Hand-over note: stand for gravity roller conveyors

I visited a builder of gravity roller conveyors for warehouses and packing rooms. They need an adjustable-height stand to put under the end of a bed or the joint between two beds. Their present fixed stands have to be cut to length for every site.

We should plan on 2,000 stands a year. It is a low-priced product, bought by the dozen, so cost matters a great deal.

What they need:

- The bed face can be set at any height from 750 to 1,000 mm, not in steps. The floor may differ by 10 mm from one side of the stand to the other.
- Beds slope up to 20 degrees, either way. The stand itself stays plumb.
- Each stand carries 400 kg of bed and goods, and half as much again without permanent bending. It also takes a 200 N push at bed height, along or across the conveyor.
- The overall width is no more than 430 mm, bolt heads included. On the floor it takes up no more than 150 mm along the conveyor.
- One person carries it, so 10 kg at most.
- Fitters set it with ordinary hand tools and no more than 200 N of pull. The bed is propped while they do so, a few times a year.

What it must fit:

- The bed's side rails have flat lower flanges, up to 4 mm thick, with holes for M10 bolts. The holes are 70 mm apart along each rail and 324 mm apart across the bed.
- The floor is concrete. They use M10 wedge anchors with 20 mm washers.
- On bad floors they screw a levelling disc with an M10 stud under each side.

It works indoors in the dry, and gets knocked by trolleys and boxes. They want it in their conveyor blue, with standard metric fasteners that any site can replace.

## Design

**What the load and the push ask for**

400 kg is 3,900 N, or 1,950 N a side, and nothing may yield at one and a half times that. A 200 N push at full height is the other case, because it bends the posts and levers on the floor fixings.

I set the travel at 715 to 1,050 mm. The extra 35 mm below and 50 mm above the brief's range allow for poor floors. That is a stroke of 335 mm.

**One frame on two legs**

Two separate posts would be simple. But a push across the bed then puts 100 N × 1,050 mm = 105 N m into each floor fixing, which needs a broad base and more anchors. Tied together as an H, the posts turn most of that into a vertical pair of about 640 N on legs 327 mm apart. So two uprights are joined by two braces, and the frame slides in two separate legs. Each leg can be set by itself to suit the floor.

The legs go outside the uprights. An inner leg would run into the lower brace, which enters the upright's open side only 178 mm from its lower end.

**Any height, held by friction**

Pins in rows of holes give steps, which the brief rules out. A screw jack in each leg gives any height, but adds two long screws to a low-priced product. I use M10 bolts that squeeze the two channel webs together through a long slot.

The slot is in the leg and the round holes are in the upright. The other way round, the nuts would travel along the upright and meet the lower brace. Here they ride with the braces.

At 45 N m an M10 bolt pulls about 45 / (0.2 × 0.010) = 22 kN. With a friction coefficient of 0.15 it holds 3.3 kN, so four hold 13 kN against 5.9 kN at one and a half times the load. On a 250 mm spanner this takes 180 N.

**Where the clamp bolts sit**

The upright has holes at 15, 79, 143, 271 and 335 mm from its lower end. The 64 mm pitch skips one place, behind the lower brace. The fitter clamps in two of them, chosen by the height:

- holes 2 and 5 up to 794 mm
- holes 1 and 4 up to 858 mm
- holes 1 and 3 up to 986 mm
- holes 1 and 2 up to 1,050 mm

Bolts are moved one at a time while the other stays tight. At the top, the bolt in hole 2 meets the slot's end and stops the frame.

The spacing there is only 64 mm. The push brings 100 N × 656 mm = 66 N m to each clamp, and friction can resist 3.3 kN × 64 mm = 211 N m. The load uses the same friction: at one and a half times its value, load and push together bring 1.8 kN to each bolt, against 3.3 kN.

**Channels that nest**

Both channels are 3 mm S235. The upright is 56.6 × 30 mm and 688 mm long; the leg is 63.8 × 33 mm and 430 mm long. Side play is 1.2 mm bare and about 0.9 mm once four faces carry 80 microns of powder.

A 430 mm leg leaves 95 mm of overlap at full height. A 500 mm leg would leave 165 mm for about 0.36 kg more steel a stand. I keep the shorter one, since the clamp has a margin of 1.8 under load and push together.

The braces are 50 × 30 × 2 mm tube, lying flat between the upright's flanges. Even if one brace took the whole 105 N m at its end, its section modulus of 3,000 mm³ keeps it at 35 MPa.

**Brackets that follow the slope**

Each bracket is an L of 5 mm S235. It turns on one bolt, and a curved slot passes a second bolt 30 mm above. The slot allows 40 degrees each way.

The load stands 17.5 mm inboard of the bracket web's middle: 1,950 × 17.5 / 417 mm³ = 82 MPa. The tight bend raises this by a factor of about 1.3 at its inside, and direct load adds 4 MPa, so I count on 110 MPa, or 165 MPa at one and a half times the load.

The tops of the upright's flanges are cut at 45 degrees. With square corners, the ends of the bed bolts would strike them as the bracket tilts.

**Feet and anchors**

Each foot is a 125 × 35 × 12 mm plate with two 12 mm holes 95 mm apart and an M10 thread between them. The levelling disc sets the thickness, and the wedge anchors must be long enough for it. Under the push, the leg pivots on one flange and the far anchor pulls 105,000 / 79.4 = 1,320 N. That force acts 12.6 mm from the weld's toe and gives 20 MPa in the plate.

The leg is welded outside its flanges and inside its web, which keeps the flanges' sliding faces free of weld. The upright's web ends 4 mm short to clear the 3 mm bead.

**Making 4,000 of each shape a year**

That is too few to repay stamping dies. Legs, uprights and brackets are laser-cut and folded on a press brake, with an inside radius of one thickness. The bracket's bed holes come within 4.5 mm of the bend, so they are drilled after folding. Feet are laser-cut plate, with the middle hole drilled for its thread. Braces are sawn square from stock tube.

The frame, and each leg with its foot, are MIG welded in jigs and then powder coated blue. Each leg is then printed in white two-part ink, beside the slot and clear of the clamp washers: "Prop the frame, loaded or empty, before loosening these bolts."

**Bought parts**

All twelve bolts are M10 of class 8.8, so one spanner size fits the whole stand. Clamp and bed bolts are 25 mm long. The bracket bolts are 30 mm, because a 25 mm bolt would leave its nut partly empty when slackened by two turns. Nuts, flat washers and split spring washers are standard.

**Order of assembly**

1. Weld the uprights to the braces, open sides facing.
2. Weld a foot under each leg and tap its middle hole.
3. Coat the frame, legs and brackets, and print the warning on the legs.
4. Slide the legs over the uprights and fit the clamp bolts in holes 2 and 5, heads outside.
5. Put the bed bolts in the brackets, finger-tight, then bolt the brackets on.

**Check against the brief**

- Height 750 to 1,000 mm, without steps: met, 715 to 1,050 mm.
- Uneven floor, 10 mm: met, each leg is set separately and has 35 mm of travel to spare below and 50 mm above.
- Slope of 20 degrees: met, 40 degrees each way.
- 400 kg, and half as much again: met by calculation on anchored feet and with the load centred across the bed, with 165 MPa in the bracket bend against a yield of 235 MPa, and 13 kN of clamp friction.
- 200 N push: met by calculation. Along the bed it gives 20 MPa in the foot. Across it, even with feet that are free to tilt, each upright sees 100 N × 525 mm = 53 N m under the lower brace, about 40 MPa.
- Width of 430 mm: met, 386 mm over the bracket bolt heads.
- Floor length of 150 mm: met, 125 mm.
- Mass of 10 kg: met, about 9.25 kg (uprights 3.4, legs 2.2, braces 1.6, brackets 0.7, feet and fasteners 1.3).
- Hand force of 200 N: met with a spanner or socket handle of 250 mm, 180 N. A 200 mm spanner would take 225 N.
- Bed and anchor fit: met. The bed holes are 70 and 324 mm apart, and 20 mm anchor washers clear the foot's weld by 2.6 mm. With a 4 mm rail flange, 3.1 mm of bed bolt still shows past the nut.
- Levelling disc: it fits, but full load on its stud is to be tested. As a free span between the leg's flanges, a foot of 5 mm plate would reach 285 MPa, past its yield. The 12 mm plate brings the same span to 285 × 1.5 × (5/12)² = 74 MPa at one and a half times the load. Half of the push's 105 N m, held by one anchor against the stud, adds 52,500 / 600 mm³ = 88 MPa, which makes 162 MPa against a yield of 235 MPa. The leg's web and the welds help, but until a test shows enough, the foot is packed underneath before loading; the test must take in that push too.
- Standard metric fasteners: met, all are M10.
- Conveyor blue: the coat is blue, but the buyer must still be asked for the exact shade.
- Knocks from trolleys and boxes: to be tested, on the printed warning too.
- Low price: not costed. Before release, parts, welding and coating must be priced at 2,000 stands a year, and the buyer asked for a target.

Weak spots, of which the drop is still open:

- With slack bolts at full height, the bed face rocks about 6 mm each way (0.9 / 95 × 655 mm).
- An unpropped frame drops to its stop when the bolts are loosened. The warning printed on each leg says to prop the frame, loaded or empty, before that is done. It can't stop the fall, so either the legs get a catch, which isn't in the model yet, or the buyer must agree to rely on propping.
- Lifted by one bracket, the frame may cock and stick, so it is lifted by the middle of a brace.
- The clamp washers bridge an 11 mm slot and bed into the coat, so the bolts are tightened again after the first week.
- Empty and unanchored, the stand tips at an estimated 10 degrees when low and 6 when high. It is anchored before it is raised and loaded.

design.py (build123d, millimetres) builds the pieces and their assembly, and ends with product, the parts list, where each made piece names the folder of its shop programs. Its other words: bodies: what moves as one, the first standing still; joins: how the copies of a body hold; joints: a tree, each at 0 in the pose drawn; stops: copies that meet at the end of a range; order: each copy with the way it comes from, and how far; show: about six seconds of the product at work; stands: false if it is held, hung or bolted down; mounted: what a wall, door or bench holds; carries: the load of its use; yearly: how many are made in a year; spec: the ratings, loads, sizes and flows of such a product.

FILE: design.py
"""Adjustable-height stand for a roller conveyor: a welded H-frame that telescopes in two legs, with two tilting brackets."""
from build123d import *


# Stand
WIDTH = 360                       # over the legs
LOWEST, HIGHEST = 715, 1050       # floor to the bed face
RAISED = 8
SHEET = 3                         # legs and uprights, bent to an inside radius of one thickness
HOLE = 11                         # ISO 273 medium clearance for M10, in holes and slots
BEAD = 3                          # leg of the fillet welds

# Foot
FOOT_L, FOOT_W, FOOT_T, FOOT_R = 125, 35, 12, 3   # thick enough to span the leg on a levelling stud
ANCHOR_PITCH, ANCHOR_HOLE = 95, 12   # two M10 anchors (EN 1992-4), and midway an M10 thread for the stud of a levelling disc

# Brace
BRACE_W, BRACE_H, BRACE_R = 50, 30, 3   # precision tube, EN 10305-5
BRACE_WALL = 2
BRACE_GAP = 1.75                  # its square ends seat in the uprights' bends, this far from the webs
BRACE_L = WIDTH - 2 * (2 * SHEET + BRACE_GAP)
BRACE_Z, BRACE_PITCH = 193, 300   # from the upright's lower end

# Upright and leg
BRACE_PLAY, SIDE_PLAY = 0.6, 1.2  # brace in upright; upright in leg, before coating
UPRIGHT_L, UPRIGHT_W, UPRIGHT_FLANGE = 688, BRACE_W + BRACE_PLAY + 2 * SHEET, 30
SLOPE = UPRIGHT_FLANGE - 2 * SHEET   # flanges cut at 45 degrees, so that the bed nuts swing past
LEG_L, LEG_W, LEG_FLANGE = 430, UPRIGHT_W + SIDE_PLAY + 2 * SHEET, UPRIGHT_FLANGE + SHEET
RELIEF = BEAD + 1                 # the upright's web ends short, over the weld inside the leg

# Round clamp holes in the upright, from its lower end: they carry the two bolts along the leg's slot.
# Counted from below, holes 2 and 5 serve to a height of 794, 1 and 4 to 858, 1 and 3 to 986, 1 and 2 to 1050.
CLAMP_EDGE, CLAMP_PITCH = 15, 64
CLAMP_HOLES = [CLAMP_EDGE + n * CLAMP_PITCH for n in (0, 1, 2, 4, 5)]   # none behind the lower brace; three are spare
TALL_HOLE, LOWER_HOLE, *_, UPPER_HOLE = CLAMP_HOLES

# Bracket
BRACKET_L, BRACKET_H, BRACKET_FLANGE, BRACKET_T = 100, 80, 35, 5
BRACKET_BEND_R = BRACKET_T        # the tightest that this plate bends
BRACKET_CLIP, BRACKET_R = 22, 2   # lower corners, flange corners
PIVOT_DROP, LOCK_R = 64, 30       # bed face to pivot bolt, pivot bolt to lock bolt
TILT = 40                         # each way
ARC = TILT - 1                    # the lock bolt's play in its slot gives the last degree
BED_PITCH, BED_INSET = 70, 20     # M10 bed bolts: along the rail, from the outer face

# Fasteners
M10, PITCH, ACROSS_FLATS, HEAD_H, NUT_H = 10, 1.5, 16, 6.4, 8.4
BOLT_L = 25                       # clamp and bed bolts; the bed bolts also take a rail flange of up to 4
BRACKET_BOLT_L = 30               # the nuts stay full when slackened
WASHER_BORE, WASHER_D, WASHER_T = 10.5, 20, 2
SPRING_BORE, SPRING_D, SPRING_T, SPRING_SPLIT = 10.2, 16, 2.5, 1.5

# Heights above the floor
UPRIGHT_Z = FOOT_T + RAISED
TOP_Z = LOWEST + RAISED
PIVOT_Z = TOP_Z - PIVOT_DROP
RISE = HIGHEST - TOP_Z

# From each channel's lower end. The slot's top stops the lower bolt at full height
LEG_SLOT = (TALL_HOLE - HOLE / 2, LOWER_HOLE + HIGHEST - LOWEST + M10 / 2)
PIVOT_HOLE = PIVOT_Z - UPRIGHT_Z


def channel(length, width, flange):
    """A folded channel along z: the web's outer face on x = 0, flanges toward +x."""
    with BuildPart() as folded:
        with BuildSketch():
            with Locations((flange, 0)):
                RectangleRounded(2 * flange, width, 2 * SHEET)
                RectangleRounded(2 * (flange - SHEET), width - 2 * SHEET, SHEET, mode=Mode.SUBTRACT)
            Rectangle(flange, width, align=(Align.MIN, Align.CENTER), mode=Mode.INTERSECT)
        extrude(amount=length)
    return folded.part


def make_leg():
    with BuildPart() as leg:
        add(channel(LEG_L, LEG_W, LEG_FLANGE))
        with BuildSketch(Plane.YZ), Locations((0, sum(LEG_SLOT) / 2)):
            SlotOverall(LEG_SLOT[1] - LEG_SLOT[0], HOLE, rotation=90)
        extrude(amount=SHEET, mode=Mode.SUBTRACT)
    return leg.part


def make_upright():
    with BuildPart() as upright:
        add(channel(UPRIGHT_L, UPRIGHT_W, UPRIGHT_FLANGE))
        with BuildSketch(Plane.XZ):
            with Locations((UPRIGHT_FLANGE, UPRIGHT_L)):
                Polygon((0, 0), (-SLOPE, 0), (0, -SLOPE), align=None)
            Polygon((0, 0), (2 * SHEET + RELIEF, 0), (2 * SHEET, RELIEF), (0, RELIEF), align=None)
        extrude(amount=UPRIGHT_W / 2, both=True, mode=Mode.SUBTRACT)
        with Locations(Plane.YZ), Locations([(0, z) for z in (*CLAMP_HOLES, PIVOT_HOLE, PIVOT_HOLE + LOCK_R)]):
            Hole(HOLE / 2)
    return upright.part


def make_brace():
    with BuildPart() as brace:
        with BuildSketch(Plane.YZ):
            RectangleRounded(BRACE_W, BRACE_H, BRACE_R)
            RectangleRounded(BRACE_W - 2 * BRACE_WALL, BRACE_H - 2 * BRACE_WALL, BRACE_R - BRACE_WALL, mode=Mode.SUBTRACT)
        extrude(amount=BRACE_L / 2, both=True)
    return brace.part


def make_foot():
    with BuildPart() as foot:
        with BuildSketch():
            RectangleRounded(FOOT_W, FOOT_L, FOOT_R)
        extrude(amount=FOOT_T)
        with GridLocations(0, ANCHOR_PITCH, 1, 2):
            Hole(ANCHOR_HOLE / 2)
        Hole(M10 / 2)
    return foot.part


def make_bracket():
    """Origin on the pivot, in the outer face; the flange points toward +x."""
    with BuildPart() as bracket:
        with BuildSketch(Plane.XZ) as section:
            with Locations((0, PIVOT_DROP)):
                Rectangle(BRACKET_FLANGE, BRACKET_T, align=(Align.MIN, Align.MAX))
                Rectangle(BRACKET_T, BRACKET_H, align=(Align.MIN, Align.MAX))
            fillet(section.vertices().sort_by_distance((0, PIVOT_DROP))[0], BRACKET_BEND_R + BRACKET_T)
            fillet(section.vertices().sort_by_distance((BRACKET_T, PIVOT_DROP - BRACKET_T))[0], BRACKET_BEND_R)
        extrude(amount=BRACKET_L / 2, both=True)
        chamfer(bracket.edges().filter_by(Axis.X).group_by(Axis.Z)[0], BRACKET_CLIP)
        fillet(bracket.edges().filter_by(Axis.Z).group_by(Axis.X)[-1], BRACKET_R)
        with BuildSketch(Plane.YZ):
            Circle(HOLE / 2)
            with BuildLine():
                arc = CenterArc((0, 0), LOCK_R, 90 - ARC, 2 * ARC)
            SlotArc(arc, HOLE)
        extrude(amount=BRACKET_T, mode=Mode.SUBTRACT)
        with Locations((BED_INSET, 0, PIVOT_DROP)), GridLocations(0, BED_PITCH, 1, 2):
            Hole(HOLE / 2, BRACKET_T)
    return bracket.part


def hexagon(height):
    """A bolt's head or a nut's blank, with its corners chamfered."""
    flat = ACROSS_FLATS / 2
    with BuildPart() as blank:
        with BuildSketch():
            RegularPolygon(flat, 6, major_radius=False)
        extrude(amount=height)
        with BuildSketch(Plane.XZ):
            Polygon((0, 0), (flat, 0), (flat + 2, 1.5), (flat + 2, height - 1.5), (flat, height), (0, height), align=None)
        revolve(axis=Axis.Z, mode=Mode.INTERSECT)
    return blank.part


def make_bolt(length):
    with BuildPart() as bolt:
        add(hexagon(HEAD_H))
        Cylinder(M10 / 2, length, align=(Align.CENTER, Align.CENTER, Align.MAX))
        chamfer(bolt.edges().sort_by(Axis.Z)[0], 0.6)
    return bolt.part


def make_nut():
    with BuildPart() as nut:
        add(hexagon(NUT_H))
        Hole(M10 / 2)
    return nut.part


def make_washer():
    with BuildPart() as washer:
        with BuildSketch():
            Circle(WASHER_D / 2)
            Circle(WASHER_BORE / 2, mode=Mode.SUBTRACT)
        extrude(amount=WASHER_T)
    return washer.part


def make_spring_washer():
    """Pressed flat by a tight bolt; it is twice as high when free."""
    with BuildPart() as washer:
        with BuildSketch():
            Circle(SPRING_D / 2)
            Circle(SPRING_BORE / 2, mode=Mode.SUBTRACT)
            Rectangle(SPRING_SPLIT, SPRING_D, align=(Align.CENTER, Align.MAX), mode=Mode.SUBTRACT)
        extrude(amount=SPRING_T)
    return washer.part


def make_free_spring_washer():
    """The same washer, open: the bed bolts are only finger-tight until the bed is on."""
    radius, turns = (SPRING_D + SPRING_BORE) / 4, 0.96
    with BuildPart() as washer:
        with BuildLine():
            Helix(SPRING_T / turns, SPRING_T, radius)
        with BuildSketch(Plane.XZ), Locations((radius, SPRING_T / 2)):
            Rectangle((SPRING_D - SPRING_BORE) / 2, SPRING_T)
        sweep(is_frenet=True)
    return washer.part


# Each side is laid out from its outer face at the floor, +x inward: left, then right.
SIDES = [Rot(0, 0, turn) * Pos(-WIDTH / 2, 0, 0) for turn in (0, 180)]
TOPS = [side * Pos(SHEET - BRACKET_T, 0, PIVOT_Z) for side in SIDES]
# Bolt seats: on the face under the washer, +z toward the head. The side bolts are drawn tight, as in use
CLAMP_SEATS = [side * Pos(0, 0, UPRIGHT_Z + z) * Rot(0, -90, 0) for side in SIDES for z in (LOWER_HOLE, UPPER_HOLE)]
BRACKET_SEATS = [top * Pos(0, 0, z) * Rot(0, -90, 0) for top in TOPS for z in (0, LOCK_R)]
BED_SEATS = [top * Pos(BED_INSET, y, PIVOT_DROP) * Rot(0, 0, 90) for top in TOPS for y in (-BED_PITCH / 2, BED_PITCH / 2)]

if __name__ == "__main__":
    foot, leg, upright, brace, bracket = make_foot(), make_leg(), make_upright(), make_brace(), make_bracket()
    bolt, bracket_bolt, nut = make_bolt(BOLT_L), make_bolt(BRACKET_BOLT_L), make_nut()
    washer, spring_washer, free_washer = make_washer(), make_spring_washer(), make_free_spring_washer()
    head = Pos(0, 0, WASHER_T + SPRING_T)
    assembly = Compound(children=[
        *[side * Pos(LEG_FLANGE / 2, 0, 0) * foot for side in SIDES],  # Foot
        *[side * Pos(0, 0, FOOT_T) * leg for side in SIDES],  # Leg
        *[side * Pos(SHEET, 0, UPRIGHT_Z) * upright for side in SIDES],  # Upright
        *[Pos(0, 0, UPRIGHT_Z + BRACE_Z + n * BRACE_PITCH) * brace for n in range(2)],  # Brace
        *[top * bracket for top in TOPS],  # Bracket
        *[seat * head * bolt for seat in CLAMP_SEATS],  # Clamp bolt
        *[seat * head * bracket_bolt for seat in BRACKET_SEATS],  # Bracket bolt
        *[seat * head * Pos(0, 0, SPRING_T) * bolt for seat in BED_SEATS],  # Bed bolt
        *[seat * Pos(0, 0, WASHER_T) * spring_washer for seat in CLAMP_SEATS + BRACKET_SEATS],  # Spring washer
        *[seat * Pos(0, 0, WASHER_T) * free_washer for seat in BED_SEATS],  # Bed spring washer
        *[seat * washer for seat in CLAMP_SEATS + BRACKET_SEATS + BED_SEATS],  # Washer
        *[seat * Pos(0, 0, -BRACKET_T - SHEET - WASHER_T) * washer for seat in BRACKET_SEATS],  # Washer
        *[seat * Pos(0, 0, -2 * SHEET - WASHER_T) * washer for seat in CLAMP_SEATS],  # Washer
        *[seat * Pos(0, 0, -2 * SHEET - WASHER_T - NUT_H) * nut for seat in CLAMP_SEATS],  # Nut
        *[seat * Pos(0, 0, -BRACKET_T - SHEET - WASHER_T - NUT_H) * nut for seat in BRACKET_SEATS],  # Nut
        *[seat * Pos(0, 0, -BRACKET_T - NUT_H) * nut for seat in BED_SEATS],  # Nut
    ])


def clamp_set(n):
    """Clamp bolt n and what is on it, from head to nut."""
    return [f"Clamp bolt-{n}", f"Spring washer-{n}", f"Washer-{n}", f"Washer-{n + 16}", f"Nut-{n}"]


def bracket_set(n):
    """Pivot or tilt lock bolt n and what is on it."""
    return [f"Bracket bolt-{n}", f"Spring washer-{n + 4}", f"Washer-{n + 4}", f"Washer-{n + 12}", f"Nut-{n + 4}"]


def bed_set(n):
    """Bed bolt n and what is on it."""
    return [f"Bed bolt-{n}", f"Bed spring washer-{n}", f"Washer-{n + 8}", f"Nut-{n + 8}"]


def bolting(sets, outward):
    """Steps that fit like bolts: washers and bolts from outside, then washers and nuts from inside."""
    bolts, springs, washers, *inside = map(list, zip(*sets))
    return [*[{"put": copies, "from": outward, "travel": 40} for copies in (washers, springs, bolts)],
            *[{"put": copies, "from": [-v for v in outward], "travel": 60} for copies in inside]]


LEFT, RIGHT, UP = [-1, 0, 0], [1, 0, 0], [0, 0, 1]
# Each side: its name, its number, the numbers of its first (lower) and second (upper) bolts, and the way out.
HANDS = [("left", 1, 1, 2, LEFT), ("right", 2, 3, 4, RIGHT)]
NUT_OFF = 360 * (BOLT_L + LEG_FLANGE) / PITCH   # an upper nut is run off, and held clear of the flanges
CARRY = 180                       # half a circle from the top clamp hole to the lowest
RATED = 3900                      # newtons: 400 kg on the stand


def upper(move, value):
    """The same move of the upper clamp bolt, or its nut, on both sides."""
    return {f"{hand} upper {move}": value for hand, *_ in HANDS}


# The two legs are one body here; each can be set by itself on an uneven floor
bodies = {"legs": ["Foot-1", "Leg-1", "Foot-2", "Leg-2"], "frame": ["Upright-1", "Upright-2", "Brace-1", "Brace-2"]}
# Each setting is held by its bolts at 45 N m, on both sides, and moves once they are slackened two turns; that turning has no joint
joints = [{"name": "height", "type": "slide", "on": "legs", "moves": "frame", "at": [0, 0, UPRIGHT_Z], "axis": UP,
           "range": [-RAISED, RISE], "after": upper("bolt.turn", CARRY), "holds_by": ["Leg-1", "Upright-1"]}]
stops = []
order = [{"put": ["Upright-1"]}, {"put": ["Brace-1", "Brace-2"], "from": RIGHT, "travel": 40}, {"put": ["Upright-2"], "from": RIGHT, "travel": 40}]
for hand, n, low, high, out in HANDS:
    web = out[0] * (WIDTH / 2 - SHEET)
    bodies["frame"] += clamp_set(low) + bracket_set(low) + bracket_set(high)
    bodies |= {f"{hand} bracket": [f"Bracket-{n}", *bed_set(low), *bed_set(high)],
               f"{hand} upper bolt": clamp_set(high)[:3], f"{hand} upper nut": clamp_set(high)[3:]}
    # For tall settings the upper bolt is moved to the lowest hole while the other stays tight.
    joints += [
        {"name": f"{hand} upper bolt", "type": "turn-slide", "on": "frame", "moves": f"{hand} upper bolt", "comes_out": True,
         "at": [web, 0, UPRIGHT_Z + (UPPER_HOLE + TALL_HOLE) / 2], "axis": out, "range": {"slide": [0, BOLT_L], "turn": [0, CARRY]},
         "after": {f"{hand} upper nut": NUT_OFF, f"{hand} upper bolt.slide": BOLT_L}},
        {"name": f"{hand} upper nut", "type": "screw", "on": f"{hand} upper bolt", "moves": f"{hand} upper nut", "comes_out": True,
         "at": [web, 0, UPRIGHT_Z + UPPER_HOLE], "axis": [-v for v in out], "pitch": PITCH, "range": [0, NUT_OFF]},
        {"name": f"{hand} tilt", "type": "hinge", "on": "frame", "moves": f"{hand} bracket", "at": [web, 0, PIVOT_Z], "axis": RIGHT,
         "range": [-TILT, TILT], "holds_by": [f"Bracket-{n}", f"Upright-{n}"]}]
    stops += [
        {"joint": "height", "at": -RAISED, "between": [f"Upright-{n}", f"Foot-{n}"]},
        {"joint": "height", "at": RISE, "between": [f"Clamp bolt-{low}", f"Leg-{n}"]},
        *[{"joint": f"{hand} tilt", "at": at, "between": [f"Bracket-{n}", f"Bracket bolt-{high}"]} for at in (-TILT, TILT)]]
    order += [
        {"group": f"{hand} leg", "steps": [{"put": [f"Foot-{n}"]}, {"put": [f"Leg-{n}"], "from": UP, "travel": 20}]},
        {"put": [f"@{hand} leg"], "from": out, "travel": 50},
        {"group": f"{hand} top", "steps": [{"put": [f"Bracket-{n}"]}, *bolting([bed_set(low), bed_set(high)], UP)]},
        {"put": [f"@{hand} top"], "from": UP, "travel": 100},
        *bolting([clamp_set(low), clamp_set(high), bracket_set(low), bracket_set(high)], out)]

product = {
    "name": "Adjustable-height roller conveyor stand",
    "yearly": 2000,
    "pieces": {
        **{name: {"folder": name.lower(), "material": "mild steel S235", "finish": "#0360b0 paint"}   # powder coat; the warning printed on the legs is not drawn
           for name in ("Foot", "Leg", "Upright", "Brace", "Bracket")},
        **{name: {"bought": f"ISO4017 M10x{length} class 8.8"}
           for name, length in (("Clamp bolt", BOLT_L), ("Bracket bolt", BRACKET_BOLT_L), ("Bed bolt", BOLT_L))},
        "Nut": {"bought": "ISO4032 M10"},      # class 8
        "Washer": {"bought": "ISO7089 M10"},   # 200 HV
        **{name: {"bought": "split spring washer DIN 7980 M10", "material": "spring steel", "finish": "zinc steel"}
           for name in ("Spring washer", "Bed spring washer")},
    },
    "bodies": bodies,
    "joins": [  # MIG fillets: outside each leg's flanges and inside its web, and from each brace to both flanges; beads not drawn
        *[[f"Leg-{n}", f"Foot-{n}", "weld"] for n in (1, 2)],
        *[[f"Brace-{k}", f"Upright-{n}", "weld"] for k in (1, 2) for n in (1, 2)],
    ],
    "joints": joints,
    "stops": stops,
    "order": order,
    "show": [
        {"move": {"height": CLAMP_PITCH}, "seconds": 0.7},
        {"move": upper("nut", NUT_OFF), "seconds": 0.4},
        {"move": upper("bolt.slide", BOLT_L), "seconds": 0.3},
        {"move": upper("bolt.turn", CARRY), "seconds": 0.7},
        {"move": upper("bolt.slide", 0), "seconds": 0.3},
        {"move": upper("nut", 0), "seconds": 0.4},
        {"move": {"height": RISE}, "seconds": 1.8},
        {"move": {"left tilt": 20, "right tilt": 20}, "seconds": 0.5},
        {"move": {"left tilt": -20, "right tilt": -20}, "seconds": 0.8},
        {"move": {"left tilt": 0, "right tilt": 0}, "seconds": 0.5},
    ],
    # Empty, it stands by itself on a level floor; it is anchored before it is raised and loaded. Anchors not drawn
    "stands": False, "mounted": ["Foot-1", "Foot-2"],
    "carries": [{"on": ["Bracket-1", "Bracket-2"], "newtons": RATED}],
    "spec": {
        "size": [WIDTH + 2 * (BRACKET_T - SHEET + WASHER_T + SPRING_T + HEAD_H), FOOT_L, TOP_Z + WASHER_T + 2 * SPRING_T + HEAD_H],
        "grams": 9250,
        "mates": [mate for n in (1, 2) for mate in (
            [f"Bracket-{n}", f"holes {BED_PITCH}"], [f"Foot-{n}", f"holes {ANCHOR_PITCH}"], [f"Foot-{n}", "foot M10"])],
        "work": [{"drive": "height", "by": "arm", "out": "height", "travel": HIGHEST - LOWEST}],
        "loads": [{"on": f"Bracket-{n}", "newtons": RATED / 2, "way": [0, 0, -1], "at": list((top * Pos(BED_INSET, 0, PIVOT_DROP)).position)}
                  for n, top in enumerate(TOPS, 1)],
    },
}
